# Remote-controlled floating dredge pontoon

**Who needs it**
- Owners of gravel pits, settling ponds and reservoirs. They want to clear the bed without a crew afloat.

**What it must do**
- Dredge sand and gravel down to 20 m under the water.
- Deliver at least 180 m³/h at 40 m of head, and pass stones of 60 mm.
- Lift and lower its underwater gear: rated load 2,000 kg, at 5 m/min or faster. The gear must come clear of the water for towing.
- Haul itself 80 m between anchorages on the banks, with 10 kN of pull and at 5 m/min or faster.
- Obey one operator on the bank, by radio. A stop from the handset or on board, or a lost supply, must leave the lifted load held.

**Limits**
- Afloat: at most 6.0 × 4.8 m, with a draft of 0.7 m.
- Complete mass: at most 6.5 t, for the site crane.
- For the road it comes apart into pieces no wider than 2.5 m.
- Supply from the shore: 400 V three-phase, 96 kW connected.
- Discharge: customer's hose with a DN150 PN10 flange, 285 mm across, eight 22 mm holes on a 240 mm circle. Working pressure 5 bar.
- Outdoors, in abrasive fresh water.

**Making and price**
- 20 a year, each to one customer's order. Some will want a second hauling drive later. It must bolt on without welding on painted steel.
- The maker is a steel fabricator with its own machine shop. Its laser takes plate up to 2.5 × 1.25 m, and it can't bore a housing deeper than about half a metre.
- Cost aim: €150,000 in parts and labour.

The designer's answer:

**What the brief asks in numbers**

The lifted load is 2,000 kg, or 19.6 kN. The vessel must stay upright with that load hung high. The pump must work in sand at 20 m, and the steelwork must travel by lorry.

**1. The pump goes down to the bed.** A pump on deck would have to suck. Slurry of 1.3 t/m³ in a 20 m pipe outweighs the water around it by 20 × 0.3 = 6 m of head. The air gives only 10 m, and friction still has to come out of the rest. So the pump is submersible.

**2. It hangs on rope.** A rigid ladder at 60° would need 20 / sin 60° = 23 m of length, on a vessel of at most 6 m. A rope stores on a drum.

**3. Two hulls and a platform make a U.** A one-piece barge of this width (3.55 m without floats) can't go on the lorry. A single hull of 6 × 2.5 m could, but it would roll over. With 2 t hung 3.3 m above the keel and the other 4.2 t at about 1.1 m, the centre of gravity lies at (2 × 3.3 + 4.2 × 1.1) / 6.2 = 1.8 m. That hull's metacentre lies lower, at 0.2 + 6 × 2.5³ / 12 / 6.2 = 1.5 m. Two hulls of 4.5 × 1.0 m with a 1.55 m well between them raise it to 0.3 + 15.4 / 6.2 = 2.8 m. The open bow lets the hose out. The platform bolts to the hulls with 24 M20 bolts on deck and 12 lower down.

**4. The hull skin is 4 mm S235.** Plate of 6 mm would add 38 m² × 15.7 kg = 0.6 t, more than half of the 1 t in hand. Frames and bulkheads stiffen the thin skin. Each hull is folded in four lengths of 1,125 mm, which fit the laser. Bulkheads divide each hull into three compartments. HDPE floats fend off the banks and add some lift.

**Lifting 2,000 kg**

**5. Two falls of 10 mm rope.** Each fall carries 9.8 kN. On the fifth layer, at a radius of about 165 mm, the drum needs 9.8 × 0.165 = 1.6 kN m. The 4 kW brake motor with its 100:1 gearbox gives 1.9 kN m. A single fall would need 3.2 kN m. The drum turns at 14.3 rpm, so the hook moves at 14.3 × π × 0.25 / 2 = 5.6 m/min on the slowest layer.

**6. A narrow drum under the head sheave.** Hook travel takes 2 × 20.1 = 40.2 m of rope and five safety turns take 3.9 m. Five layers hold about 47 m. The drum is 110 mm between flanges and 1.9 m from the sheave, so the rope leads off at 1.5° at most.

**7. A four-legged frame.** Its front legs stand on the hulls and its aft legs on the platform, which leaves the well free. Two falls and the line to the drum load the head with about 29 kN. Over the 770 mm between the legs, the 160 × 160 × 6 beam sees 29.4 × 0.77 / 4 = 5.7 kN m, or 31 MPa. The pump's bail spans 524 mm: 19.6 × 0.524 / 4 = 2.6 kN m in a 50 mm bar is 210 MPa. S235 would be at its limit, so the bail is 42CrMo4.

**Hauling across the pond**

**8. One capstan on one wire.** Four winches would steer both ways, but the cost aim settles on one. A storage drum would need many layers and pulls from one end only. A capstan with five turns works on a wire made fast on both banks. At 1,000 N m and a 74 mm pitch radius it pulls 13.5 kN, at 13.3 × π × 0.148 = 6.2 m/min. The drive is a 1.5 kW brake motor at 106:1. Roller fairleads guide the wire at bow and stern. Both hulls carry tapped pads for a winch and fairleads, so a second drive bolts on.

**A pump that lives in sand**

**9. Direct drive at 1,450 rpm.** A 400 mm impeller has a tip speed of 30.4 m/s, and 30.4² / 2g = 47 m. At 200 m³/h, 1.3 t/m³ and an assumed 45 % efficiency it takes 0.0556 × 47 × 9.81 × 1.3 / 0.45 = 74 kW. A 90 kW motor (590 N m) leaves some for the agitator.

**10. Stones are sorted before the impeller.** The strainer floor has 61 mm holes. Behind it the way is 61 mm high under the strainer's top ring, and 63 mm wide between the impeller's hub and eye. Seven of the 30 holes lie under screws that leave less room, and there the largest stones stop.

**11. Wear stock and adjustment.** At 5 bar the 18 mm wall of the volute's round outlet carries only 0.5 × 75 / 18 = 2.1 MPa, so most of it is there to wear. The volute is ductile iron. The impeller is cast 42CrMo4, machined before it is hardened. Screws move the lower wear plate up as it wears.

**12. Bearings and seals.** Three angular contact bearings locate the shaft. A roller bearing at the top lets it grow. A thrust bearing on a wave spring carries the rotor's weight. Five lip seals and a V-ring face the slurry, with oil behind them, and two more guard the motor.

**13. A motor housing without boring.** The housing is 760 mm long, too deep to bore here. It is honed cylinder tube with welded flanges, and its seats are ground to 380.9 mm after welding. Water bled from the volute cools it through a bolted jacket.

**Power and control**

**14. Cabinet.** A 304 stainless cabinet stands 780 mm over the deck. It holds a soft starter for the pump and an inverter each for the hoist and the winch. The safety relay cuts all three, and the spring brakes close.

**15. Cables and hose.** The pump cable is tied to the hose, and buoys carry its loop at the bow. Cleats take the pull off the glands. Leads to the head run up a duct on one leg.

**How it is made at 20 a year**
- Hulls, platform and cabinet: laser-cut and folded plate, welded.
- Frame, posts and stand: sawn tube and cut plate.
- Hubs, sheaves, shaft sleeves and rollers: turned.
- Pump castings: sand-cast, with draft on faces left as cast.
- Floats: rotomoulded.
- Bought: motors, gearboxes, bearings, seals, hook, load cell, switchgear, ropes and cables.

**Assembly**
1. Weld the hulls from the bottoms up, test each compartment and paint.
2. Weld the platform upside down on its decks, then bolt it between the hulls.
3. Fit hatches, floats, fairleads, winch, hoist, posts and bollards.
4. Stand the legs, bolt on the head, then fit the stand and cabinet.
5. Build the pump from its bearing housing outward. Reeve the rope, hang the pump and connect it.
6. Try the stops, the load limiter and the pressure switch.

**Service**
- The two lower shaft sleeves come off from the wet end.
- The jacket's halves unbolt for cleaning.
- The pump's bearings and the block sheave have grease points.

**Check against the brief**
- Depth 20 m: met for the hoist, with about 3 m of rope capacity spare. The pump's seals are still to be tested at that depth.
- 180 m³/h at 40 m: to be tested.
- Stones of 60 mm: met as drawn with 1 mm to spare, through 23 of the floor's 30 holes. Welding can use up that 1 mm, so the way over each strainer's floor must be gauged.
- 2,000 kg at 5 m/min: met, 5.6 m/min at the slowest. The load test is still to do.
- Gear clear of the water: met by 100 mm with a clean pump. A pump loaded with mud to 2,000 kg adds 0.7 t, which sinks the hulls by up to 0.7 / 9 m² = 78 mm. That leaves 22 mm, but the load hangs 0.5 m ahead of the hulls' middle and dips the bow. The dip is still to be worked out, and if it takes the 22 mm, the frame must be taller.
- Hauling 80 m, 10 kN, 5 m/min: met, with 88 m, 13.5 kN and 6.2 m/min. The slack side must keep about 0.35 kN, or the capstan slips.
- Radio control and held load: to be tested.
- Size: met, 5.31 × 4.31 m over the floats' seams, against 6.0 × 4.8 m.
- Draft: met when level, about 0.55 m, and about 0.63 m at the full hook load, against 0.7 m. Trim, and the list from the one winch, may use the last 70 mm. Both must be worked out before release.
- Mass: met, 5.5 t against 6.5 t.
- Road width: met. The widest piece is the cabinet, about 2 m over its vent hoods, against 2.5 m.
- Supply: met by rated power at 400 V. The motors' 90 + 4 + 1.5 kW and the controls' 0.24 + 0.25 kW make 95.99 kW, against 96 kW.
- Hose flange: met, DN150 PN10, 285 mm across, with eight 22 mm holes on a 240 mm circle.
- 5 bar: missed on dense slurry, and still to be tested. On water 47 m is 4.6 bar, but dense slurry may reach 6 bar, so the volute and its covers are to be tested at 1.5 × 6 = 9 bar. The customer's hose could burst, so a pressure switch at the pump's outlet must stop the pump at 5 bar above the water around it. At 40 m of head that allows slurry of up to 5 / (40 × 0.0981) = 1.27 t/m³, but at the full 47 m only 5 / (47 × 0.0981) = 1.08 t/m³. Still to be worked out for the switch are a membrane that sand neither wears through nor blocks, a back that feels the water around it, and its cable's watertight way into the motor and the pump's stop circuit.
- Outdoors, abrasive water: wear life to be tested.
- Second drive: met for the steelwork, by the pads. Its kit brings an inverter, breaker, brake relay and cable gland for the cabinet. Its 1.5 kW would take the connected power past 96 kW, so the kit also has a changeover. Two interlocked contactors feed either the second drive or the hoist, never both: at most the same 90 + 4 + 1.5 = 95.5 kW of motors, but no hoisting while both winches haul. Without its supply the hoist's brake stays shut.
- Cost: not costed. Parts and labour must be priced against the €150,000 before release. One winch, folded plate and the unbored motor housing serve it.

**Trade-offs I accept**
- One wire moves the pontoon along one line only. A new line means moving the anchorages.
- Hardened steel wears faster than high-chrome iron would.
- The volute's ring on the motor's side is thick and may hide shrinkage. The first casting must be examined there.

**To the buyer**

The model that follows doesn't yet have the pressure switch. No pontoon can be released until the switch is fitted and tried. The model shows an order with one hauling drive, so the second drive's kit isn't in it. An order with that kit also waits until its changeover has been tried.

design.py (build123d, millimetres) builds the pieces and their assembly, and ends with product, the parts list, where each made piece names the folder of its shop programs. Its other words: bodies: what moves as one, the first standing still; joins: how the copies of a body hold; joints: a tree, each at 0 in the pose drawn; couples: gears, screws, belts and cables; cables: drawn only; order: each copy with the way it comes from, and how far; show: about six seconds of the product at work; digs: goes into the ground; yearly: how many are made in a year; spec: the ratings, loads, sizes and flows of such a product; drives: what moves each axis; tools: tool points with their payload; balances: it walks, flies, swims or balances; unit: two parts of one bought reducer or screw. Part 1 of 7:

FILE: design.py
"""Remote-controlled dredge pontoon: two hulls, a platform, a four-legged frame and a rope-hung slurry pump."""

import math
from collections import defaultdict, namedtuple

from build123d import *


# x runs across the hulls, y from the bow to the stern. The pontoon floats; its pump stands on the bed at z = 0.
DECK = 2250
WATER = DECK - 650

# Hulls
HULL_L, HULL_W, HULL_H, HULL_CHAMFER = 4500, 1000, 1200, 210
WELL_W = 1550
SKIN, SKIN_R = 4, 5  # plate and its inside bend radius
SECTIONS = 4  # the skin is folded in lengths that the laser takes
SECTION_L = HULL_L / SECTIONS
SEAM = 535  # top and bottom meet this far under the deck
WELD_GAP = 0.1
EDGE, ROLLER_EDGE, RING_EDGE, KEY_PLAY = 1, 0.5, 0.3, 0.04  # lead-in chamfers, and a key's play in its hub
EDGE_BREAK = 0.3  # on cut edges that a hand meets and no weld covers
FRAME_WEB, FRAME_R = 70, 80
BULKHEADS_Y = (SECTION_L, 3 * SECTION_L)
MANHOLE_AT, BILGE_SOCKET = (HULL_W / 2, -HULL_H / 2), (160, -1120)  # in each bulkhead
FRAMES_Y = tuple(k * SECTION_L for k in (1.5, 2, 2.5, 3.5))
KNEE_REACH, KNEE_NOSE = 150, 20  # under each bow post, from the deck's edge inward
STRINGER, STRINGER_T, STRINGER_L = 50, 5, 1116
CLEAR = {3: 3.4, 4: 4.5, 5: 5.5, 6: 6.6, 8: 9, 10: 11, 12: 13.5, 14: 15.5, 16: 17.5, 20: 22}  # holes for bolts

# Hatches
HATCH_L, HATCH_W, HATCH_RIM, HATCH_BOLTS = 620, 460, 50, 20
HATCH_X = 395  # from the well's wall
PAD_T, BASE_T, GASKET_T, HATCH_T = 15, 12, 3, 5
GASKET_GAP = 0.8 * GASKET_T  # every flat gasket is squeezed by a fifth

# Deck fittings; x from the centre line
POST_D, POST_WALL, POST_H, POST_X, POSTS_Y = 60.3, 3.2, 1070, 1510, (420, 2210, 4000)
POST_BASE, POST_BOLTS, WIRES_Z, CAP_T = (100, 140), (66, 106), (470, 1010), 4
GUARD_SAG = 65
POST_L = POST_H - PAD_T - BASE_T - CAP_T
SMALL_EYE, LIFTING_EYE = (8, 16, 16), (16, 40, 38)  # rod, bend radius, straight leg
DECK_EYES = ((795, 65), (960, 4430))
SIDE_EYES_Y, EYE_SEAT, EYE_SEAT_X = (1040, 3060), (120, 25, 3), 1735  # length, height, land
DECK_LUG, DECK_LUGS_Y = (130, 45, 10, 20), (1310, 3800)  # length, height, thickness, hole
BOLLARD_D, BOLLARD_WALL, BOLLARD_L, BOLLARD_X, BOLLARDS_Y = 76.1, 5, 120, 1490, (120, 3540)
BOLLARD_BASE, BOLLARD_BOLTS, BOLLARD_PIN, BOLLARD_PIN_Z = (140, 140), (104, 104), (16, 170), 90
STUB_D, STUB_WALL, STUB_L, STUB_AT = 88.9, 4, 100, (60, -590)  # bow buffer, from the well's top corner
SOCKET_D, SOCKET_L, SOCKET_PLUG, SOCKETS = 40, 20, 20, ((945, -310), (970, -440))  # leak-test sockets
PLUG_RING, DOOR_RING = (26, 20.3, 1.5), (12, 8.2, 1)  # DIN 7603 A: outside, bore, thickness

# Floats
FLOAT_H, FLOAT_WALL, FLOAT_Z = 620, 8, -590
SIDE_FLOAT_L, SIDE_FLOAT_OUT, SIDE_FLOAT_R, SIDE_FLOATS_Y = 1200, 375, 35, (620, 2250, 3880)
END_FLOAT_L, END_FLOAT_OUT, END_FLOAT_R, END_FLOAT_X = 680, 400, 160, 600
FLOAT_BACK_R, POCKET_R, POCKET_RIM_R = 20, 15, 12
POCKET_W, POCKET_PITCH, POCKET_FLOOR, END_POCKET_W = 210, 540, 150, 100
GROOVE_R, GROOVE_DEPTH = 60, 15
FLOAT_SEAM = (5, 18)  # the ridge round the waist: height, half width
BOSS_D, BOSS_L, BOSS_PITCH, BOSS_THREAD = 35, 85, 450, 35
TUNNEL_D, TUNNEL_RIM_R = 44, 6  # room for a boss's welding tolerance and the shell's growth
MELT_R = 3  # the melt rounds the shell's inside corners
FILL_HOLE, FILL_AT = 25, (120, 100)  # the mould's vent, in the back above the water
FLOAT_WASHER = (66, 5)
BUOY_WALL, BUOY_R, BUOY_NECK, BUOY_TOP, BUOY_KEEL, BUOY_BAND = 3, 150, 26, 340, 190, (20, 9)  # the band: half height, step
BUOY_EYES = [(x, BUOY_TOP - 34, 20, 10) for x in (-28, 28)]  # x, z, radius, cord
BUOY_LINE_EYE = (0, -BUOY_KEEL - 11, 24, 13)
BUOY_LINE_Z = BUOY_LINE_EYE[1] - sum(BUOY_LINE_EYE[2:])
BUOYS = (((-940, -550, WATER + 60), (0, -4, 37)), ((-808, -265, WATER + 85), (-8, 14, 37)),
         ((-610, 1010, WATER + 85), (0, 0, 110)), ((-610, 1360, WATER + 85), (-4, 5, 37)))
BUOYED_Z = WATER - 340  # the pump's cable hangs under them

# Platform
PLATFORM_L, PLATFORM_H, PLATFORM_DECK_W, PLATFORM_T = 1840, 480, 1780, 6
STRIP_W, STRIP_T, STRIP_PITCH, STRIP_BOLTS = 100, 25, 150, 12
PLATFORM_W = WELL_W - 2 * STRIP_T
PLATFORM_Y = HULL_L - PLATFORM_L
PLATFORM_TOP = DECK + STRIP_T + PLATFORM_T
STRIP_X = (PLATFORM_DECK_W - STRIP_W) / 2
KEEL_ANGLE, KEEL_ANGLE_T, KEEL_PITCH, KEEL_BOLTS, KEEL_DROP = 80, 8, 300, 6, 50
BEAM_SECTION, BEAM_L, BEAMS_Y = (50, 100, 4), PLATFORM_W - 2 * (SKIN + WELD_GAP), (2790, 3120)
SADDLE_W, SADDLE_FLAT, SADDLE_T, SADDLE_R, SADDLE_TAIL = 140, 150, 10, 150, 30  # where a power cable leaves the deck
SHORE_X, FEED_X = 420, -690
CLEAT, CLEAT_BOLTS, CLEAT_CENTRE, CLEAT_AT = (110, 45, 42), 86, 34, 40  # length, width, height under the screws

# Frame
LEG_D, LEG_WALL = 114.3, 6
FOOT, FOOT_BOLTS, FOOT_T, FOOT_PAD_T = (240, 240), (180, 180), 20, 25
HEAD_Y, LEG_SPREAD, LEG_TOP_X, FRONT_FOOT_X, AFT_FOOT_Y = 1780, 160, 385, 895, 2790
HEAD_PLATE, HEAD_BOLTS, LEG_PLATE_T, HEAD_PLATE_T = (320, 340), (260, 284), 20, 12
HEAD_Z = DECK + 2025  # underside of the beam
LEG_TOP_Z = HEAD_Z - HEAD_PLATE_T - LEG_PLATE_T
FRONT_LEG_RUN, FRONT_LEG_RISE = FRONT_FOOT_X - LEG_TOP_X, LEG_TOP_Z - (DECK + FOOT_PAD_T + FOOT_T)
AFT_LEG_RUN, AFT_LEG_RISE = AFT_FOOT_Y - HEAD_Y - LEG_SPREAD / 2, LEG_TOP_Z - (PLATFORM_TOP + FOOT_PAD_T + FOOT_T)
HEAD_BEAM, HEAD_WALL, HEAD_L, HEAD_CAP_T = 160, 6, 908, 6
GUSSET, GUSSETS_X, END_GUSSETS_Y = (75, 145, 8), (320, 435), 50
DUCT_START, DUCT, DUCT_L = 560, (80, 80, 3), 1400  # cable duct on the far aft leg
MAST_X, MAST_BASE, MAST_BOLTS, MAST_BASE_T, MAST_D, MAST_L = 380, (130, 110), (100, 80), 8, 50, 130
MAST_THREAD, MAST_SOCKET = 20, 35
ANTENNA_L, ANTENNA_FOOT, TOWER_D, TOWER_STEM, TOWER_TIER = 1280, 110, 66, 126, 58
TOWER_TIERS = ("White tier", "Blue tier", "Amber tier", "Red tier", "Tower cap")
LAMP_X, JUNCTION_X = 80, -195
JUNCTION = (140, 70, 45)  # on the back of the beam
ANCHOR_OUT, ANCHOR_Z, ANCHOR_GAP, ANCHOR_LUG_R = 110, 110, 31, 45
LINK_L, LINK_W, LINK_T, LINK_PLAY = 190, 64, ANCHOR_GAP - 1.5, 0.5  # the load cell that the rope's dead end hangs on
SHACKLE_JAW, SHACKLE_PIN, SHACKLE_ROD, SHACKLE_EAR, SHACKLE_INSIDE = 31, 22, 19, 46, (76, 51)  # EN 13889 bow, 4.75 t: inside length and width
SHACKLE_L = SHACKLE_PIN / 2 + SHACKLE_INSIDE[0] + SHACKLE_ROD

# Sheaves and hook block
ROPE_D, ROPE, LINE, EARTH = 10, "#55585c steel", "#d8cdb8 plastic", "#8fc31f plastic"
SHEAVE_PITCH, SHEAVE_D, SHEAVE_W, SHEAVE_GROOVE_R, SHEAVE_FLARE = 250, 272, 42, 5.5, 22.5
SHEAVE_HOLES, SHEAVE_HOLE_D, SHEAVE_HOLE_R = 8, 25, 85  # the depth sensors count these
SHEAVE_BEARING = (40, 80, 18)  # 6208
CHEEK_T, CHEEK_GAP, PIN_HEAD, PIN_THREAD = 10, 52, (60, 8), 30
FORK_PLAY = 1.5  # between a sheave's rings or bushes and its cheeks
SHEAVE_BUSH, BUSH_PLAY = (17, 95), 0.1  # the block's sheave works under water: length, flange
BLOCK_PIN_HEAD, KEEPER_AT, GREASE_WAY, GREASE_AT = 80, (0, -31), 5, (0, 13)
HEAD_SHEAVE_OUT, HEAD_SHEAVE_Z, HEAD_CHEEK_R = 175, 90, 110  # from the beam's back and underside
SENSOR_D, SENSOR_ANGLES = 18, (-17.5, 22.5)  # half a pulse out of step, so that the two overlap and tell the direction
HOOD_L, HOOD_H, HOOD_Z, SHEET, SHEET_R = 220, 69, 143, 2, 2.5
PUMP_Y, BLOCK_Z, BLOCK_TURN = 1750, DECK - 160, -30
BLOCK_BOLTS, BLOCK_EDGE, HOOK_PIN_Z, HOOK_PIN_D = ((0, 170), (-145, 55), (145, 55)), 22, -190, 30
STRIKER, STRIKER_T, STRIKER_Z = (90, 110), 6, 265  # the cheeks' tongues, and the plate across them
SWITCH_X, SWITCH_Y, SWITCH_PIVOT = -170, PUMP_Y - HEAD_Y, 68  # the final limit switch
LEVER_ROD, LEVER_HALF, LEVER_SPAN = 6, 35, (80, 300)  # its lever lies level over the striker
OVERRUN = 30  # the striker meets the lever this far beyond the controller's top, and has tripped it 40 further on
BLOCK_SPACER, HOOK_L, HOOK_T = (20, 3), 165, 40
LIFT_UP, DEPTH = WATER + 100, 20000  # the hook's travel upward, which lifts the pump's foot out of the water, and the working depth

# Keys to DIN 6885; the quill is the gearbox's hollow shaft, and the gap lies between the drum and the bearing's cheek
Shaft = namedtuple("Shaft", "d key_w key_h key_depth keyway quill spigot hub_d hub_l gap washer")
FlangeUnit = namedtuple("FlangeUnit", "size pitch bolt bolt_l flange boss height race ring grub")
WINCH_SHAFT, HOIST_SHAFT = Shaft(50, 14, 9, 5.5, 28.8, 70, 80, 90, 75, 16, 70), Shaft(70, 20, 12, 7.5, 39.9, 95, 100, 110, 64, 32, 90)
UCF210, UCF214 = FlangeUnit(143, 111, 14, 30, 18, 56, 40, 62.5, (3, 54.6), 8), FlangeUnit(193, 152, 16, 35, 22, 76, 50, 87, (1, 75.4), 12)
DRUM_FLANGE_T, DRUM_GAP, DRIVE_CHEEK_T, GEARBOX_BOLTS = 10, 16, 12, 180
END_WASHER, SLIDING_FIT, PRESS_FIT, SEAL_GRIP = (70, 8), 0.05, 0.015, 0.08
BEARING_GRIP, BUSH_GRIP, STATOR_GRIP = 0.03, 0.04, 0.09  # interference on the diameter
WINCH_PAD, WINCH_PAD_T, WINCH_PAD_AT = (360, 720), 20, (1240, 2220)
WINCH_BASE, WINCH_BOLTS, WINCH_AXIS = (340, 400), (290, 350), 155
WINCH_CHEEK, WINCH_GUARD = (130, 130, 112), (95, 205, 6, 140)  # ahead, astern, top radius; width, height, thickness, from the axis
WINCH_DRUM = (140, 8, 270, 164)  # barrel, its wall, flanges, overall width
WINCH_FACE_X, WINCH_BOX_W, WIRE_D, WRAPS = -1305, 100, 8, 5
WINCH_PITCH = WINCH_DRUM[0] + WIRE_D
CAPSTAN_CONE = (184, 14, 50, 2)  # outside, land, length, toe
WINCH_GEARS = (120, 12, 90, 8.5)  # pitch radii: wheel, lay pinion, lay wheel, motor pinion
WINCH_MOTOR = (175, 335, 200, 24)  # IEC 90L B5 with brake: body, length, flange, shaft
HOIST_BASE, HOIST_BOLTS, HOIST_PAD_T, HOIST_Y, HOIST_AXIS = (500, 320), (450, 270), 20, 2760, 300
HOIST_BASE_T = 20  # carries the rope's lift from the cheeks out to the bolts
HOIST_CHEEK = (85, 225, 135)
# The drum is centred on the head sheave, and so narrow that the rope leads off at 1.5 degrees at most. Five layers hold 47 m
# At the rated load they press the barrel to 165 MPa at most, against a yield of 345
HOIST_DRUM, HOIST_WOUND = (240, 20, 380, 130), 310  # the rope on it is drawn as four full layers
ROPE_SLOT, ROPE_TAIL = (HOIST_DRUM[0] / 2 + 8, -10, 76, 12), 125  # x, y, length, width
ROPE_CLAMP, ROPE_CLAMP_Y, ROPE_CLAMP_BOLTS = (56, 76, 12), 78, (28, 44)  # its screws end inside the flange
HOIST_FACE_X, HOIST_BOX_W = -(HOIST_DRUM[3] / 2 + DRUM_GAP + DRIVE_CHEEK_T), 165
DRUM_SWITCH, DRUM_SWITCH_SCREWS, DRUM_SWITCH_STUB = 80, 56, (12, 16, 16)  # the stub: thread, its length, the neck's length
STAY_W, STAY_FOOT, STAY_SCREWS = 80, 40, (24, 50)  # the screws: how far out on the foot, and their pitch
HOIST_GEARS, HOIST_RATIO, HOIST_INPUT = (125, 25), 100, 230
HOIST_MOTOR = (195, 385, 250, 28)  # IEC 100L B5 with brake
HOIST_LEAD = math.pi * (HOIST_WOUND - ROPE_D) / 360 / 2  # hook travel for a degree of the drum, on two falls
TRAVERSE = 88000  # how far the pontoon travels along its wire

# Fairleads
FAIRLEAD_X, FAIRLEAD_Y, FAIRLEAD_BASE, FAIRLEAD_BOLTS = 1255, 140, (320, 190), (200, 156)
FAIRLEAD_W, FAIRLEAD_H, FAIRLEAD_DEPTH = 264, 170, 120  # inside
ROLLER_D, ROLLER_BORE, ROLLER_PIN, ROLLER_THREAD, ROLLER_OFFSET = 50, 25, 20, 20, 29
ROLLERS_Z, ROLLERS_X, BUSH = (45, 130), 95, (20, 26, 20, 32, 3)  # bore, outside, length, flange, its thickness
ROLLER_END, RUNNING_FIT = BUSH[4] + FORK_PLAY / 2, 0.06
PIN_SHIM = (16, 10, 1)  # DIN 988: each pin is short of its welded window, and shimmed to suit

# Cabinet and stand
CABINET_W, CABINET_H, CABINET_D, CABINET_Y, CABINET_Z, RETURN = 1800, 1000, 488, 2990, DECK + 780, 30
VENT, VENT_AT, VENT_HOOD = 160, (310, -290), (240, 230, 80)
DOOR_W, DOOR_H, DOOR_D, DOOR_SEAL = 898, 996, 12, (8, 18, 15)  # the foam is squeezed by a third
HINGE_D, HINGE_L, HINGE_PIN, HINGES_Z, PANEL_HOLE = 14, 80, 8, 350, 22.5
MULLION_W, DOOR_SCREW_PITCH, DOOR_STOP_D = 140, (100, 760), 25
DOOR_TUBE, DOOR_INSET, MULLION_INSET = (20, 40, 2), 36, 76  # the frame that holds each door flat against its seal
DOOR_RAIL_L, DOOR_STILE_L = DOOR_W - DOOR_INSET - MULLION_INSET, DOOR_H - 2 * (DOOR_INSET + DOOR_TUBE[0])
DRIP_LAP, DRIP_OUT, DRIP_LIP = 30, 35, 12  # the strip that leads the roof's rain past the doors
STAND_TUBE, STAND_POST, STAND_ARM, STAND_ARM_L = (50, 50, 3), (80, 80, 4), (100, 50, 4), 400
STAND_X, STAND_Y, STAND_POST_PITCH, STAND_BASE, STAND_BOLTS = 545, 3120, 180, (170, 340), (126, 290)
STAND_PAD_T, STAND_BASE_T, STAND_MAST_L = 20, 12, 300
STAND_POST_L = CABINET_Z - STAND_TUBE[0] - PLATFORM_TOP - STAND_PAD_T - STAND_BASE_T
STAND_WEB_T, STAND_SLOT = 6, (80, 170, 70)  # between each pair of posts; its slot's width, and the plate left below and above
CABINET_TAB = (50, 45)  # under the floor, for the bottom rail's bolts
RAIL_BOLTS_X, UPRIGHT_BOLTS_Z, STAND_EYES_X, STUB_AERIALS_X = (-800, -380, 380, 800), (-450, -150, 150, 450), 510, 240
CRUSH_SLEEVE, CRUSH_HOLE = (14, 2.5, 48), 14.5  # takes a bolt's pull through the hollow section
HANDLE_BASE, HANDLE_SCREWS, HANDLE_HOLE, HANDLE_SHAFT, HANDLE_SOCKET = (70, 14), (52, 52), 31, 12, 20
SHAFT_SQUARE, COUPLING = 8, (9, 28)  # the handle's socket starts and ends this far behind the door's face
AERIAL_D, AERIAL_ENDS, AERIAL_OUT = 40, (-170, 195), 90
AERIAL_PLATE, AERIAL_DROP, AERIAL_SCREWS = (74, 90, 4), 20, 54  # the clamp's foot; its arm lies under the screws
BACK_PLATE, BACK_PLATE_T, BACK_PLATE_X, BACK_BOSS, BACK_BOSSES = (780, 860), 3, 470, (25, 20), (720, 800)
BACK_THREAD = 12
EARTH_LUG = (14, 1.5, 9, 30)  # palm, its thickness, barrel, reach
EARTH_STUDS, BOND_AT, DOOR_EARTH_X = ((800, 420), (-800, 420), (740, 190)), (430, 80), 100
BIG_GLAND, SMALL_GLAND = (63, 46), (25, 18)  # thread, bore
BIG_GLANDS, SMALL_GLANDS = ((430, 200), (320, 200)), tuple((x, 200) for x in (230, 170, 110, 50, -10, -70, -130))
STOP_AT, GLAND_NUT, COUPLER_L = (300, 200), 6, 220
SWITCHGEAR = {  # width, height, depth, place on the back plate as seen from the doors
    "Isolator": (160, 170, 110, (-740, 10)), "Main breaker": (110, 170, 90, (-740, 250)),
    "Contactor": (120, 180, 170, (-540, 245)), "Soft starter": (200, 340, 230, (-520, -90)),
    "Hoist inverter": (110, 240, 170, (-310, 200)), "Winch inverter": (90, 200, 150, (-170, 220)),
    "Radio receiver": (150, 180, 80, (260, 240)), "Power terminals": (170, 80, 110, (-740, -290)),
    "Brake resistor": (60, 260, 40, (-240, -170)), "Leakage transformer": (160, 40, 76, (-740, -165)),
    "Load limiter": (70, 90, 60, (560, 330)), "Probe relay": (45, 90, 70, (700, 330)),
    "Control transformer": (110, 110, 110, (430, 280)), "Heater": (50, 130, 60, (770, -340))}
CORE_PITCH, CORE_DEPTH, CORE_WINDOW = 36, 32, (115, 30)  # the three power cores, and the transformer's window round them
RAIL_L, RAIL_AT, RAIL_SCREWS = 760, (BACK_PLATE_X, -120), 360
RAIL_GEAR = {  # width, height, depth, place along the rail
    "Motor breakers": (90, 90, 80, -331), "Phase relay": (36, 90, 70, -264), "Leakage relay": (54, 90, 70, -215),
    "Coupling relay": (16, 80, 70, -176), "Power supply": (60, 125, 120, -134), "Brake relays": (45, 80, 80, -78),
    "Limit relay": (23, 100, 115, -40), "Safety relay": (45, 100, 115, -2), "PLC": (165, 100, 75, 107),
    "Terminal strip": (130, 68, 50, 259), "Modem": (40, 110, 90, 350)}
BOARD, BOARD_HOLES, BOARD_AT, BOARD_STANDOFF, BOARD_PLUGS_X = (100, 70, 1.6), (90, 60), (580, 160), 10, 22

VOLUTE_TURN = -90  # its outlet looks toward the open bow
STRAINER_D, STRAINER_H, STRAINER_T, STRAINER_RING_T = 540, 193, 5, 10
STRAINER_FOOT, STRAINER_TOP = (620, 505), (560, 400)
STRAINER_HOLE, STRAINER_HOLES, STRAINER_ROW = 50, 24, 158  # what passes these also passes the impeller
FLOOR_HOLE = 61  # passes the rated solids of 60, and nothing that the impeller does not
STRAINER_FLOOR_Z, STRAINER_FLOOR_T, FLOOR_HOLES = 126, 6, ((90, 6, 15), (160, 12, 30), (225, 12, 45))  # radius, count and start of each ring
WINDOWS, WINDOW_ANGLE, WINDOW_Z = 6, 44, (18, 102)  # under the floor, round the agitator
VOLUTE_Z, VOLUTE_HALF, VOLUTE_BORE, VOLUTE_BOSS, VOLUTE_THREAD, VOLUTE_ROOM = 335, 100, 410, 255, 23, 50
SCROLL_R, SCROLL_WALL, THROAT, SCROLL_START, SCROLL_GROWTH, SCROLL_ARCS = 80, 18, (158, 48), 215, 88, 16  # the growth of one turn
OUTLET_X, OUTLET_Y, OUTLET_T = 420, -(SCROLL_START + SCROLL_GROWTH), 30
DN150, FLANGE_T = (285, 240, 150), 20  # EN 1092 PN10: outside, bolt circle, bore
PIPE_D, PIPE_WALL = 170, 8  # the stock tube nearest to DN150
VOLUTE_LUGS, LUG_HOLE, LUG_T = ((0, 355), (-395, -20), (-135, -385), (295, 145)), 20, 24
ELBOW_D, ELBOW_R, TAIL_L, HOSE_BEND = 168.3, 152, 200, 600
FLANGE_LEAD, GASKET_BORE, OUTLET_STUD, HOSE_D, HOSE_END_L = 8, 169, 80, 190, 150  # a slip-on flange stands ahead of its pipe by its lead
CASE_R, CASE_BOLTS_R, CASE_T, BIG_RING, SMALL_RING, RING_CORD = 250, 232, 25, 214, 141, 4
INNER_BOLTS_R, INNER_R, INNER_RIM = 160, 135, 182
RIM_RING, SEAL_RING, SLEEVE_RING, WEAR_RING = 174, 75, 33.5, 203.5  # like BIG_RING and SMALL_RING, the radii of O-rings' cords
IMPELLER_R, IMPELLER_Z, SHROUD_T, PASSAGE_H, EYE_R, VANE_T, VANES = 200, 286, 17, 66, 110, 16, 3
IMPELLER_WASHER_T, VANE_WRAP = 8, 90
IMPELLER_BORE, IMPELLER_HUB, IMPELLER_KEY, IMPELLER_KEYWAY = 60, (50, 36, 115), (18, 11, 70), 34.4  # hub: radius, from, to
WEAR_T, WEAR_GAP, WEAR_BOLTS_R, SUCTION_T, SUCTION_SPIGOT, JACK_L = 12, 1.5, 160, 22, 5, 60
# The scroll cuts the volute's bore down to 39 over the cover; after 10 of adjustment the wear plate's groove still has 10 of wall above it
LOWER_WEAR_D, LOWER_WEAR_T, WEAR_GROOVE_Z, BORE_LEAD = VOLUTE_BORE - 0.3, 40, 4, 2
CHAMBER_Z, CHAMBER_FLOOR, CHAMBER_H, PORT_Z = 400, 62, 180, 110
SEAL, SEAL_BOLTS_R, SEAL_FLANGE_R, SEAL_BODY_R, SEAL_FLANGE_T = (90, 110, 12), 85, 100, 70, 18
SLEEVE_BORE, SLEEVE_L, SEAL_HOUSING_L, BEARING_COVER_L = 70, 43, SEAL_FLANGE_T + 5 * SEAL[2], 30
SEAL_RETAINER, SEAL_RETAINER_R = (138, 94, 3), 62.5
SEAL_LEAD, PILOT = (2.7, 6), 5  # DIN 3760: depth and length of the taper that slips a lip on; the spigot that centres a seal's carrier
PROBE_R, PROBE_THREAD, PROBE_L, PROBE_SPOT = 118, (16, 1.5, 16), 130, (28, 2)  # the thread: size, pitch, depth; the spot face for its ring
LOWER_BEARING, THRUST_BEARING, UPPER_BEARING = (80, 140, 26), (90, 135, 35), (65, 140, 33)
BEARING_Z, THRUST_Z, MOTOR_Z, MOTOR_L = 530, 630, 610, 760
THRUST_SPRING = (134, 122, 5)  # outside, bore, fitted height
THRUST_SEAL, THRUST_PILOT, THRUST_COVER_R, THRUST_COVER_L, THRUST_SCREWS_R = (110, 130, 12), 150, 92, 39, 83
GREASE_THREAD, GREASE_TURN, GREASE_R, GREASE_L, GREASE_INLET_Z = (10, 1, 12), 150, 165, 90, 12  # the way to the lower bearings
GREASE_PLUG_L, UNION, GREASE_PIPE, TOP_GREASE_AT = 8, (14, 24), 6, (-30, 48)  # the union: flats, height
FACING = 0.5  # ground off each end of the motor's housing once it is welded
MOTOR_TUBE, MOTOR_BORE, MOTOR_FLANGE_T, MOTOR_SPIGOT = (410, 15), 380.9, 30 - FACING, 12  # cylinder tube, sold honed to 380 H8
STATOR_STOP, PILOT_GROOVE = (360, 10, 30), 8  # the stop's bore, thickness and gap
CORE_Z, CORE_L, ROTOR_D, WINDING_L = 800, 400, 243, 105
JACKET_D, JACKET_T, JACKET_RING_T, JACKET_END = 442, 3, 12, 10  # it stops short of the flanges' welds
JACKET_LIP, JACKET_BOLTS, JACKET_PORT, JACKET_DRAIN, JACKET_SOCKET_L = 26, 7, 20, 10, 20
BLEED_X, BLEED_BOSS, BLEED_BORE = 300, (28, 24), 8  # 0.9 l/s at 4.5 bar warms by 1.5 K; what passes this bore passes all that follows
COOLING_HOSE, HOSE_NIPPLE = (13, 21), (24, 12, 55)  # bore and outside; the nipple's flats, hexagon and height
EAR_X, EAR_W, EAR_BOLTS, EAR_THREAD, LIFT_PLATE_T, BAIL_D, BAIL_THREAD = 262, 140, 80, 26, 12, 50, 40
BAIL_Z = BLOCK_Z + HOOK_PIN_Z - HOOK_L
BAIL_SPACER = (60.3, 5, EAR_X - HOOK_T / 2 - 0.5)
RETAINER, RETAINER_SCREWS_R = (168, 126, 34), 77
COVER_H, TOP_FLANGE_T, LEAD_HOLE, TERMINAL_BOLTS = 150, 24, (40, 108), 130
GLAND_AT, GLAND_D, GLAND_L, GLAND_POCKET, GLAND_BOLTS_R, GLAND_LID_T, PUMP_CABLE_D = (46, 46), 110, 50, (70, 35), 45, 12, 44
GLAND_WASHERS, PUMP_CLEAT_Z = (8, 2), 1560  # rubber, steel
MOTOR_LUG, MOTOR_EARTH_AT = (24, 4, 16, 52), (95, -50)  # for 70 mm2: palm, its thickness, barrel, reach
PILOT_BLOCK, PILOT_BLOCK_AT, PILOT_BLOCK_SCREWS = (24, 64, 20), (-100, 0), 54
SHAFT_END_Z, SHAFT_THREAD, NUT_H, CONNECTOR_D, CONNECTOR_L, CONNECTOR_STUD = 240, (36, 3), 29, 60, 170, 45
AGITATOR_R, AGITATOR_HUB, AGITATOR_DROP, BLADE_T, BLADE_PITCH = 130, (40, 55), 100, 18, 30

X, Y, Z = Vector(1, 0, 0), Vector(0, 1, 0), Vector(0, 0, 1)
ON_BASE = (Align.CENTER, Align.CENTER, Align.MIN)
HANGING = (Align.CENTER, Align.CENTER, Align.MAX)


# ---------------------------------------------------------------- patterns and features

def corners(pitch):
    return [(i * pitch[0] / 2, j * pitch[1] / 2) for i in (-1, 1) for j in (-1, 1)]


def polar(radius, angle):
    return radius * math.cos(math.radians(angle)), radius * math.sin(math.radians(angle))


def circle_of(radius, count, start=0):
    return [polar(radius, start + k * 360 / count) for k in range(count)]


def row_of(pitch, count):
    return [(k - (count - 1) / 2) * pitch for k in range(count)]


def at(x=0, y=0, z=0, up=Z, along=None):
    """A place whose z axis points up and whose x axis points along."""
    along = along or (Y if abs(Vector(up).X) > 0.9 else X)
    return Plane((x, y, z), along, up).location


def holes(d, points):
    """Holes right through, along z."""
    with Locations(*points):
        Cylinder(d / 2, 4000, mode=Mode.SUBTRACT)


def blind(d, depth, places):
    """Flat-bottomed holes, each down the z axis of its place."""
    with Locations(*places):
        Cylinder(d / 2, depth, align=HANGING, mode=Mode.SUBTRACT)


def drilled(d, depth, places):
    """Blind holes that end in the drill's point."""
    blind(d, depth, places)
    with Locations(*[place * Pos(0, 0, -depth) for place in places]):
        Cone(0, d / 2, 0.3 * d, align=HANGING, mode=Mode.SUBTRACT)


PITCH = {3: 0.5, 4: 0.7, 5: 0.8, 6: 1, 8: 1.25, 10: 1.5, 12: 1.75, 14: 2, 16: 2, 18: 2.5, 20: 2.5, 24: 3}


def tapped(d, depth, places):
    """Blind threads, with the tap drill two pitches deeper."""
    blind(d, depth, places)
    drilled(d - PITCH[d], depth + 2 * PITCH[d], places)


def fine_tapped(d, pitch, depth, reach, places):
    """Fine threads, with the tap drill as deep as reach."""
    blind(d, depth, places)
    drilled(d - pitch, reach, places)


def broken(profile, edge):
    """A counter-clockwise (r, z) outline with a lead-in chamfer on each square outer corner."""
    out = []
    for a, b, c in zip(profile[-1:] + profile[:-1], profile, profile[1:] + profile[:1]):
        u, v = Vector(b) - Vector(a), Vector(c) - Vector(b)
        square = u.X * u.Y == 0 and v.X * v.Y == 0 and u.cross(v).Z > 0 and b[0] > 0 and min(u.length, v.length) > 2 * edge
        out += [tuple(Vector(b) - u.normalized() * edge)[:2], tuple(Vector(b) + v.normalized() * edge)[:2]] if square and edge else [b]
    return out


def turned(profile, edge=0):
    """Revolves an (r, z) outline about z."""
    with BuildPart() as body:
        with BuildSketch(Plane.XZ):
            Polygon(*broken(profile, edge), align=None)
        revolve(axis=Axis.Z)
    return body.part


def annulus(bore, outside, height):
    return [(bore / 2, 0), (outside / 2, 0), (outside / 2, height), (bore / 2, height)]


def plate(size, thickness, *patterns, corner=8):
    """A rectangular plate on z = 0; each pattern is a hole's diameter and its places."""
    with BuildPart() as body:
        with BuildSketch():
            RectangleRounded(*size, corner) if corner else Rectangle(*size)
        extrude(amount=thickness)
        for d, points in patterns:
            holes(d, points)
    return body.part


def disc(outside, bore, thickness, *patterns):
    with BuildPart() as body:
        with BuildSketch():
            Circle(outside / 2)
            if bore:
                Circle(bore / 2, mode=Mode.SUBTRACT)
        extrude(amount=thickness)
        for d, points in patterns:
            holes(d, points)
    return body.part


def tube(d, wall, length):
    return disc(d, d - 2 * wall, length)


def box_tube(section, length):
    """Hollow section along z, with the corners of cold-formed tube."""
    w, h, wall = section
    with BuildPart() as body:
        with BuildSketch():
            RectangleRounded(w, h, 2 * wall)
            RectangleRounded(w - 2 * wall, h - 2 * wall, wall, mode=Mode.SUBTRACT)
        extrude(amount=length)
    return body.part


def angle_bar(leg, wall, length):
    with BuildPart() as body:
        with BuildSketch():
            Polygon((0, 0), (leg, 0), (leg, wall), (wall, wall), (wall, leg), (0, leg), align=None)
        extrude(amount=length)
    return body.part


def tapped_bar(d, length, thread, depth, both=True):
    with BuildPart() as body:
        Cylinder(d / 2, length, align=ON_BASE)
        tapped(thread, depth, [at(z=length), at(up=-Z)][:1 + both])
    return body.part


def channel(width, height, length, t=SHEET, r=SHEET_R):
    """Folded sheet: its back lies on z = 0, its two flanges rise at the ends of x."""
    with BuildPart() as body:
        with BuildSketch(Plane.XZ):
            with Locations((0, height)):
                RectangleRounded(width, 2 * height, r + t)
                RectangleRounded(width - 2 * t, 2 * (height - t), r, mode=Mode.SUBTRACT)
            Rectangle(width, 2 * height, mode=Mode.INTERSECT)
        extrude(amount=length / 2, both=True)
    return body.part


def with_return(reach, height, length, t=SHEET, r=SHEET_R):
    """Folded sheet from x = 0 to reach, where one flange rises."""
    with BuildPart() as body:
        add(channel(2 * reach, height, length, t, r))
        split(bisect_by=Plane.YZ)
    return body.part


def eye(rod, radius, leg):
    """Rod bent to a U, standing on z = 0 in the x-z plane."""
    with BuildPart() as body:
        with BuildLine(Plane.XZ) as path:
            Line((-radius, 0), (-radius, leg))
            ThreePointArc((-radius, leg), (0, leg + radius), (radius, leg))
            Line((radius, leg), (radius, 0))
        with BuildSketch():
            with Locations((-radius, 0)):
                Circle(rod / 2)
        sweep(path=path.line)
    return body.part


def belted(*circles):
    """The outline of a belt round circles (x, y, r), taken counter-clockwise."""
    tangents = []
    for (x0, y0, r0), (x1, y1, r1) in zip(circles, circles[1:] + circles[:1]):
        tangents.append(math.degrees(math.atan2(y1 - y0, x1 - x0) - math.acos((r0 - r1) / math.hypot(x1 - x0, y1 - y0))))
    with BuildSketch() as outline:
        with BuildLine():
            for k, (x, y, r) in enumerate(circles):
                x1, y1, r1 = circles[(k + 1) % len(circles)]
                if r:
                    CenterArc((x, y), r, tangents[k - 1], (tangents[k] - tangents[k - 1]) % 360)
                Line(Vector(x, y) + polar(r, tangents[k]), Vector(x1, y1) + polar(r1, tangents[k]))
        make_face()
    return outline.sketch


# ---------------------------------------------------------------- hulls

def hull_section(inset):
    """The hull's outline from the well's top corner: x outward, y up."""
    slope = HULL_CHAMFER + inset * math.tan(math.radians(22.5))
    with BuildSketch() as section:
        Polygon((inset, -inset), (inset, inset - HULL_H), (HULL_W - inset, inset - HULL_H),
                (HULL_W - inset, -slope), (HULL_W - slope, -inset), align=None)
        fillet(section.vertices(), SKIN_R + SKIN - inset)
    return section.sketch


def hull_skin(keep):
    with BuildPart() as skin:
        with BuildSketch(Plane.XZ):
            add(hull_section(0))
            add(hull_section(SKIN), mode=Mode.SUBTRACT)
        extrude(amount=SECTION_L / 2, both=True)
        split(bisect_by=Plane.XY.offset(-SEAM), keep=keep)
    return skin.part


def make_hull_bottom():
    return hull_skin(Keep.BOTTOM)


def make_hull_top():
    return hull_skin(Keep.TOP)


def make_hull_bow_top():
    with BuildPart() as top:
        add(hull_skin(Keep.TOP))
        with BuildSketch():
            with Locations((HATCH_X, 0)):
                SlotOverall(HATCH_L - 2 * HATCH_RIM, HATCH_W - 2 * HATCH_RIM, rotation=90)
        extrude(amount=-SKIN, mode=Mode.SUBTRACT)
    return top.part


def make_bulkhead():
    """Its manhole leads to the next compartment aft, and its socket tests and drains that one."""
    with BuildPart() as wall:
        with BuildSketch():
            add(hull_section(SKIN + WELD_GAP))
            with Locations(MANHOLE_AT):
                SlotOverall(HATCH_L - 2 * HATCH_RIM, HATCH_W - 2 * HATCH_RIM, rotation=90, mode=Mode.SUBTRACT)
        extrude(amount=SKIN)
        holes(SOCKET_PLUG / 2, [BILGE_SOCKET])
    return wall.part


def make_transom():
    with BuildPart() as wall:
        extrude(hull_section(SKIN + WELD_GAP), amount=SKIN, dir=Z)
        holes(SOCKET_PLUG / 2, SOCKETS)  # air goes in here for the leak test
    return wall.part


def make_ring_frame():
    with BuildPart() as frame:
        with BuildSketch() as web:
            add(hull_section(SKIN + WELD_GAP))
            with BuildSketch(mode=Mode.SUBTRACT) as window:
                Polygon((FRAME_WEB, -FRAME_WEB), (FRAME_WEB, 2 * FRAME_WEB - HULL_H), (HULL_W - FRAME_WEB, 2 * FRAME_WEB - HULL_H),
                        (HULL_W - FRAME_WEB, -HULL_CHAMFER - FRAME_WEB / 2), (HULL_W - HULL_CHAMFER - FRAME_WEB / 2, -FRAME_WEB), align=None)
                fillet(window.vertices(), FRAME_R)
            with Locations((HULL_W / 2, -HULL_H)):
                RectangleRounded(3 * STRINGER, 2.6 * STRINGER, 10, mode=Mode.SUBTRACT)  # passes the stringer and bilge water
        extrude(amount=SKIN)
    return frame.part


def make_post_knee():
    """Backs the deck under a bow post, where the hatch leaves no room for a ring frame."""
    toe, heel = HULL_W - HULL_CHAMFER - KNEE_REACH, -HULL_CHAMFER - KNEE_NOSE
    with BuildPart() as knee:
        with BuildSketch():
            add(hull_section(SKIN + WELD_GAP))
            Polygon((toe, 0), (toe, -KNEE_NOSE), (HULL_W - KNEE_NOSE, heel), (HULL_W, heel), (HULL_W, 0), align=None, mode=Mode.INTERSECT)
        extrude(amount=SKIN)
    return knee.part


def make_stringer():
    return angle_bar(STRINGER, STRINGER_T, STRINGER_L)


def hatch_bolts():
    """Evenly spaced along the middle of the rim."""
    radius, straight = (HATCH_W - HATCH_RIM) / 2, HATCH_L - HATCH_W
    step, points = 2 * (straight + math.pi * radius) / HATCH_BOLTS, []
    for k in range(HATCH_BOLTS // 2):
        run = k * step - straight / 2
        turn = min(max(run, 0), math.pi * radius)
        x, y = polar(radius, math.degrees(turn / radius))
        points.append((x, y + straight / 2 - abs(run - turn)))
    return points + [(-x, -y) for x, y in points]


def hatch_plate(thickness, hole, open_middle):
    with BuildPart() as body:
        with BuildSketch():
            SlotOverall(HATCH_L, HATCH_W, rotation=90)
            if open_middle:
                SlotOverall(HATCH_L - 2 * HATCH_RIM, HATCH_W - 2 * HATCH_RIM, rotation=90, mode=Mode.SUBTRACT)
        extrude(amount=thickness)
        holes(hole, hatch_bolts())
    return body.part


def make_hatch_ring():
    return hatch_plate(PAD_T, 12, True)


def make_hatch_gasket():
    return hatch_plate(GASKET_T, CLEAR[12], True)


def make_hatch_cover():
    return hatch_plate(HATCH_T, CLEAR[12], False)


def make_lifting_eye():
    return eye(*LIFTING_EYE)


def make_eye_seat():
    """A wedge that gives a lifting eye a level seat on the chamfer."""
    length, height, land = EYE_SEAT
    with BuildPart() as seat:
        with BuildSketch(Plane.XZ):
            Polygon((-height / 2, height / 2), (height / 2, -height / 2), (height / 2, height / 2 + land), (-height / 2, height / 2 + land), align=None)
        extrude(amount=length / 2, both=True)
    return seat.part


def make_deck_lug():
    length, height, thickness, hole = DECK_LUG
    with BuildPart() as lug:
        extrude(belted((-length / 2, 0, 0), (length / 2, 0, 0), (0, height - hole, hole)), amount=thickness, dir=Z)
        holes(hole, [(0, height / 2)])
    return lug.part


def make_bow_stub():
    return tube(STUB_D, STUB_WALL, STUB_L)


def make_stub_cap():
    return disc(STUB_D, 0, CAP_T)


def make_test_socket():
    return disc(SOCKET_D, SOCKET_PLUG, SOCKET_L)


def make_plug_ring():
    return disc(*PLUG_RING)


def make_float_boss():
    return tapped_bar(BOSS_D, BOSS_L, 16, BOSS_THREAD, both=False)


def make_post_pad():
    return plate(POST_BASE, PAD_T, (12, corners(POST_BOLTS)))


def make_bollard_pad():
    return plate(BOLLARD_BASE, PAD_T, (12, corners(BOLLARD_BOLTS)))


def make_fairlead_pad():
    return plate(FAIRLEAD_BASE, PAD_T, (12, corners(FAIRLEAD_BOLTS)))


def make_winch_pad():
    with BuildPart() as pad:
        add(plate(WINCH_PAD, WINCH_PAD_T, (16, corners(WINCH_BOLTS))))
        chamfer(pad.faces().sort_by(Axis.Z)[-1].outer_wire().edges(), EDGE_BREAK)
    return pad.part


def make_foot_pad():
    return plate(FOOT, FOOT_PAD_T, (20, corners(FOOT_BOLTS)))


def make_deck_strip():
    return plate((STRIP_W, PLATFORM_L), STRIP_T, (20, [(0, y) for y in row_of(STRIP_PITCH, STRIP_BOLTS)]), corner=0)


def make_side_strip():
    return plate((STRIP_W, PLATFORM_L), STRIP_T, (20, [(0, y) for y in row_of(KEEL_PITCH, KEEL_BOLTS)]), corner=0)


# ---------------------------------------------------------------- floats and buoys

def float_body(length, out, end_r, pocket_w, pockets_y, inset):
    """A float's outside, or the room that lies inset within it. Its back is on x = 0."""
    radius = FLOAT_H / 2 - inset
    with BuildPart() as pocket:
        with BuildSketch(Plane.YZ.offset(BOSS_L - inset)):
            with Locations((0, POCKET_FLOOR + FLOAT_H / 2)):
                SlotOverall(FLOAT_H + 2 * inset, pocket_w + 2 * inset, rotation=90)
        extrude(amount=out)
        fillet(pocket.faces().sort_by(Axis.X)[0].edges(), POCKET_R + inset)
    with BuildPart() as body:
        with BuildSketch(Plane.XZ):
            with Locations((out - FLOAT_H / 2 - FLOAT_H, 0)):
                SlotCenterToCenter(2 * FLOAT_H, 2 * radius)
        extrude(amount=length / 2 - inset, both=True)
        fillet([edge for face in body.faces().filter_by(Plane.XZ) for edge in face.edges()], end_r - inset)
        split(bisect_by=Plane.YZ.offset(inset))
        fillet(body.faces().sort_by(Axis.X)[0].edges(), FLOAT_BACK_R - inset)
        with Locations(*[Location((0, y, 0), (turn, 0, 0)) for y in pockets_y for turn in (0, 180)]):
            add(pocket.part, mode=Mode.SUBTRACT)
        fillet(body.edges(Select.NEW), POCKET_RIM_R - inset)
        blind(TUNNEL_D + 2 * inset, BOSS_L, [at(BOSS_L, y, z, X) for y, z in float_bolts(pockets_y)])
        mouths = body.edges().filter_by(GeomType.CIRCLE).filter_by(lambda edge: math.isclose(edge.radius, TUNNEL_D / 2 + inset))
        fillet(mouths, max(TUNNEL_RIM_R - inset, MELT_R))
        ridge, half = FLOAT_SEAM
        slope = math.atan2(ridge + 1, half)
        crest = ridge - inset / math.cos(slope)
        with BuildSketch() as waist:
            with Locations((inset + 1, 0)):
                Rectangle(out + crest - inset - 1, length + 2 * crest, align=(Align.MIN, Align.CENTER))
            fillet(waist.vertices().group_by(Axis.X)[-1], end_r + crest)
            fillet(waist.vertices().group_by(Axis.X)[0], 2 * FLOAT_BACK_R - inset)
        extrude(amount=half, both=True, taper=math.degrees(slope))
    return body.part


def side_float_body(inset=0):
    return float_body(SIDE_FLOAT_L, SIDE_FLOAT_OUT, SIDE_FLOAT_R, POCKET_W, row_of(POCKET_PITCH, 2), inset)


def end_float_body(inset=0):
    nose = END_FLOAT_OUT - FLOAT_H / 2
    with BuildPart() as body:
        add(float_body(END_FLOAT_L, END_FLOAT_OUT, END_FLOAT_R, END_POCKET_W, [0], inset))
        with BuildSketch(Plane((nose, 0, 0), X, Z).rotated((0, -70, 0))):
            with Locations((FLOAT_H / 2 + GROOVE_R - GROOVE_DEPTH, 0)):
                Circle(GROOVE_R + inset)
        revolve(axis=Axis((nose, 0, 0), Y), revolution_arc=140, mode=Mode.SUBTRACT)  # the groove round the nose
    return body.part


def float_bolts(pockets_y):
    return [(y, z) for y in pockets_y for z in row_of(BOSS_PITCH, 2)]


def hollow_float(body):
    """A watertight shell: the tunnel round each boss is moulded through it."""
    with BuildPart() as shell:
        add(body())
        add(body(FLOAT_WALL), mode=Mode.SUBTRACT)
        blind(FILL_HOLE, 2 * FLOAT_WALL, [at(0, *FILL_AT, -X)])
    return shell.part


def make_side_float():
    return hollow_float(side_float_body)


def make_end_float():
    return hollow_float(end_float_body)


def make_float_plug():
    return disc(FILL_HOLE, 0, FLOAT_WALL)


def buoy_body(inset=0):
    band, step = BUOY_BAND
    with BuildSketch() as outline:
        half = [(BUOY_NECK, -BUOY_KEEL), (BUOY_R, -band), (BUOY_R, band - step), (BUOY_R - 2 * step, band + 3),
                (BUOY_NECK - 2, BUOY_TOP - 70), (BUOY_NECK - 6, BUOY_TOP)]
        Polygon(*half, *[(-r, z) for r, z in half[::-1]], align=None)
        fillet(outline.vertices(), 8)
        if inset:
            offset(amount=-inset)
        split(bisect_by=Plane.YZ)
    with BuildPart() as body:
        with BuildSketch(Plane.YZ):
            add(outline.sketch)
        revolve(axis=Axis.Z)
        for x, z, radius, cord in (BUOY_LINE_EYE, *BUOY_EYES):
            with Locations(at(x, 0, z, Y, Vector(x, 0, min(z, 0)).normalized())):
                Torus(radius, cord - inset)
            if inset and z > 0:
                fillet(body.edges(Select.NEW), inset)  # the wall stays even where an eye meets the neck
    return body.part


def make_buoy():
    with BuildPart() as buoy:
        add(buoy_body())
        add(buoy_body(BUOY_WALL), mode=Mode.SUBTRACT)
    return buoy.part


# ---------------------------------------------------------------- platform

def make_platform_shell():
    with BuildPart() as shell:
        add(channel(PLATFORM_W, PLATFORM_H, PLATFORM_L / 2, SKIN, SKIN_R))
        holes(SOCKET_PLUG / 2, [(0, 0)])  # tests and drains the compartment
    return shell.part


def make_platform_wall():
    inset = SKIN + WELD_GAP
    with BuildPart() as wall:
        with BuildSketch() as outline:
            with Locations((0, inset)):
                Rectangle(PLATFORM_W - 2 * inset, PLATFORM_H - inset, align=(Align.CENTER, Align.MIN))
            fillet(outline.vertices().group_by(Axis.Y)[0], SKIN_R)
        extrude(amount=SKIN)
    return wall.part

def make_middle_wall():
    """Its manhole leads from the hatch to the fore compartment"""
    with BuildPart() as wall:
        add(make_platform_wall())
        with BuildSketch():
            with Locations((0, PLATFORM_H / 2)):
                SlotOverall(HATCH_L - 2 * HATCH_RIM, HATCH_W - 2 * HATCH_RIM)
        extrude(amount=SKIN, mode=Mode.SUBTRACT)
    return wall.part


def make_platform_beam():
    return box_tube(BEAM_SECTION, BEAM_L)


def platform_bolts():
    """Those of the aft deck plate; the fore plate is its mirror image."""
    return [(x, y - PLATFORM_L / 4) for x in (-STRIP_X, STRIP_X) for y in row_of(STRIP_PITCH, STRIP_BOLTS) if y > 0]


def deck_plate(way):
    """Fore (-1) or aft (1). Its top edges are broken, but for the seam to the other plate."""
    with BuildPart() as deck:
        add(plate((PLATFORM_DECK_W, PLATFORM_L / 2), PLATFORM_T, corner=0))
        chamfer(deck.edges().group_by(Axis.Z)[-1].sort_by(Axis((0, 0, 0), way * Y))[1:], EDGE_BREAK)
        holes(CLEAR[20], [(x, way * y) for x, y in platform_bolts()])
    return deck.part


def make_fore_deck():
    return deck_plate(-1)


def make_aft_deck():
    with BuildPart() as deck:
        add(deck_plate(1))
        with BuildSketch():
            SlotOverall(HATCH_L - 2 * HATCH_RIM, HATCH_W - 2 * HATCH_RIM)
        extrude(amount=PLATFORM_T, mode=Mode.SUBTRACT)
    return deck.part


def keel_holes():
    return [at(KEEL_DROP, KEEL_ANGLE_T, PLATFORM_L / 2 + z, Y) for z in row_of(KEEL_PITCH, KEEL_BOLTS)]


def make_keel_angle():
    with BuildPart() as angle:
        add(angle_bar(KEEL_ANGLE, KEEL_ANGLE_T, PLATFORM_L))
        blind(CLEAR[20], KEEL_ANGLE_T, keel_holes())
    return angle.part


def make_hoist_pad():
    return plate(HOIST_BASE, HOIST_PAD_T, (16, corners(HOIST_BOLTS)))


def make_stand_pad():
    return plate(STAND_BASE, STAND_PAD_T, (16, corners(STAND_BOLTS)))


CLEAT_SCREWS = [(x, 0) for x in row_of(CLEAT_BOLTS, 2)]
SADDLE_CLEAT = at(CLEAT_AT, 0, 0, -Z, Y)


def make_cable_saddle():
    """Its top is z = 0; the flat lies on the deck, and the bend hangs over the edge."""
    outside = SADDLE_R + SADDLE_T
    with BuildPart() as saddle:
        add(with_return(SADDLE_FLAT + outside, outside + SADDLE_TAIL, SADDLE_W, SADDLE_T, SADDLE_R))
        blind(8, SADDLE_T, [SADDLE_CLEAT * Pos(x, y) for x, y in CLEAT_SCREWS])
    return saddle.part


def make_cable_cleat():
    """Both halves, shut on the cable, which runs along y."""
    length, width, height = CLEAT
    with BuildPart() as cleat:
        add(plate((length, width), height, (CLEAR[8], CLEAT_SCREWS)))
        with Locations(at(z=CLEAT_CENTRE, up=Y)):
            Cylinder(CLEAT_CENTRE - 2, width)
            Cylinder(PUMP_CABLE_D / 2, width, mode=Mode.SUBTRACT)
    return cleat.part


FLANGE_BOLTS = circle_of(DN150[1] / 2, 8, 22.5)


def make_tail_flange():
    """EN 1092-1 type 01, DN150 PN10."""
    return disc(DN150[0], PIPE_D + 2 * WELD_GAP, FLANGE_T, (CLEAR[20], FLANGE_BOLTS))


def make_flange_gasket():
    return disc(DN150[0], GASKET_BORE, GASKET_T, (CLEAR[20], FLANGE_BOLTS))


def make_hose_end():
    """The flanged nipple that is vulcanised into the end of the hose."""
    with BuildPart() as end:
        add(disc(DN150[0], DN150[2], FLANGE_T, (CLEAR[20], FLANGE_BOLTS)))
        add(disc(HOSE_D, DN150[2], HOSE_END_L))
    return end.part


# ---------------------------------------------------------------- posts, bollards and fairleads

def make_post():
    return tube(POST_D, POST_WALL, POST_L)


def make_post_base():
    return plate(POST_BASE, BASE_T, (CLEAR[12], corners(POST_BOLTS)), (12, [(0, 0)]))  # the middle hole vents the tube


def make_post_cap():
    return disc(POST_D, 0, CAP_T)


def make_small_eye():
    return eye(*SMALL_EYE)


def make_bollard():
    with BuildPart() as bollard:
        add(tube(BOLLARD_D, BOLLARD_WALL, BOLLARD_L))
        blind(BOLLARD_PIN[0], BOLLARD_D, [at(0, BOLLARD_D / 2, BOLLARD_PIN_Z, Y)])
    return bollard.part


def make_bollard_base():
    return plate(BOLLARD_BASE, BASE_T, (CLEAR[12], corners(BOLLARD_BOLTS)), (12, [(0, 0)]))


def make_bollard_cap():
    return disc(BOLLARD_D, 0, CAP_T)


def make_bollard_pin():
    return disc(BOLLARD_PIN[0], 0, BOLLARD_PIN[1])


UPRIGHT_ROLLERS = [(-ROLLERS_X, ROLLER_OFFSET), (ROLLERS_X, ROLLER_OFFSET)]
SUNK = {10: 22.4, 12: 26.9}  # ISO 10642 heads


def make_fairlead_base():
    with BuildPart() as base:
        add(plate(FAIRLEAD_BASE, BASE_T, (CLEAR[12], corners(FAIRLEAD_BOLTS))))
        with Locations(*[at(x, y, 0, -Z) for x, y in UPRIGHT_ROLLERS]):
            CounterSinkHole(CLEAR[10] / 2, SUNK[10] / 2, counter_sink_angle=90)
    return base.part


def make_fairlead_cheek():
    return plate((FAIRLEAD_DEPTH, FAIRLEAD_H), BASE_T, (CLEAR[10], [(-ROLLER_OFFSET, z - FAIRLEAD_H / 2) for z in ROLLERS_Z]), corner=0)


def make_fairlead_top():
    return plate((FAIRLEAD_W + 2 * BASE_T, FAIRLEAD_DEPTH), BASE_T, (CLEAR[10], UPRIGHT_ROLLERS), corner=3)


def roller_profile(span):
    length, seat, deep = span - 2 * ROLLER_END, BUSH[1] / 2, BUSH[2]
    return [(seat, 0), (ROLLER_D / 2, 0), (ROLLER_D / 2, length), (seat, length), (seat, length - deep),
            (ROLLER_BORE / 2, length - deep), (ROLLER_BORE / 2, deep), (seat, deep)]


def make_level_roller():
    return turned(roller_profile(FAIRLEAD_W), ROLLER_EDGE)


def make_upright_roller():
    return turned(roller_profile(FAIRLEAD_H), ROLLER_EDGE)


def make_level_pin():
    return tapped_bar(ROLLER_PIN - RUNNING_FIT, FAIRLEAD_W - PIN_SHIM[2], 10, ROLLER_THREAD)


def make_upright_pin():
    return tapped_bar(ROLLER_PIN - RUNNING_FIT, FAIRLEAD_H - PIN_SHIM[2], 10, ROLLER_THREAD)


def make_pin_shim():
    return disc(*PIN_SHIM)


def make_roller_bush():
    bore, outside, length, flange, rim = BUSH
    seat = (outside + BUSH_GRIP) / 2
    return turned([(bore / 2, rim - length), (seat, rim - length), (seat, 0), (flange / 2, 0), (flange / 2, rim), (bore / 2, rim)])


# ---------------------------------------------------------------- frame and head

def lean(run, rise):
    return math.degrees(math.atan2(run, rise))
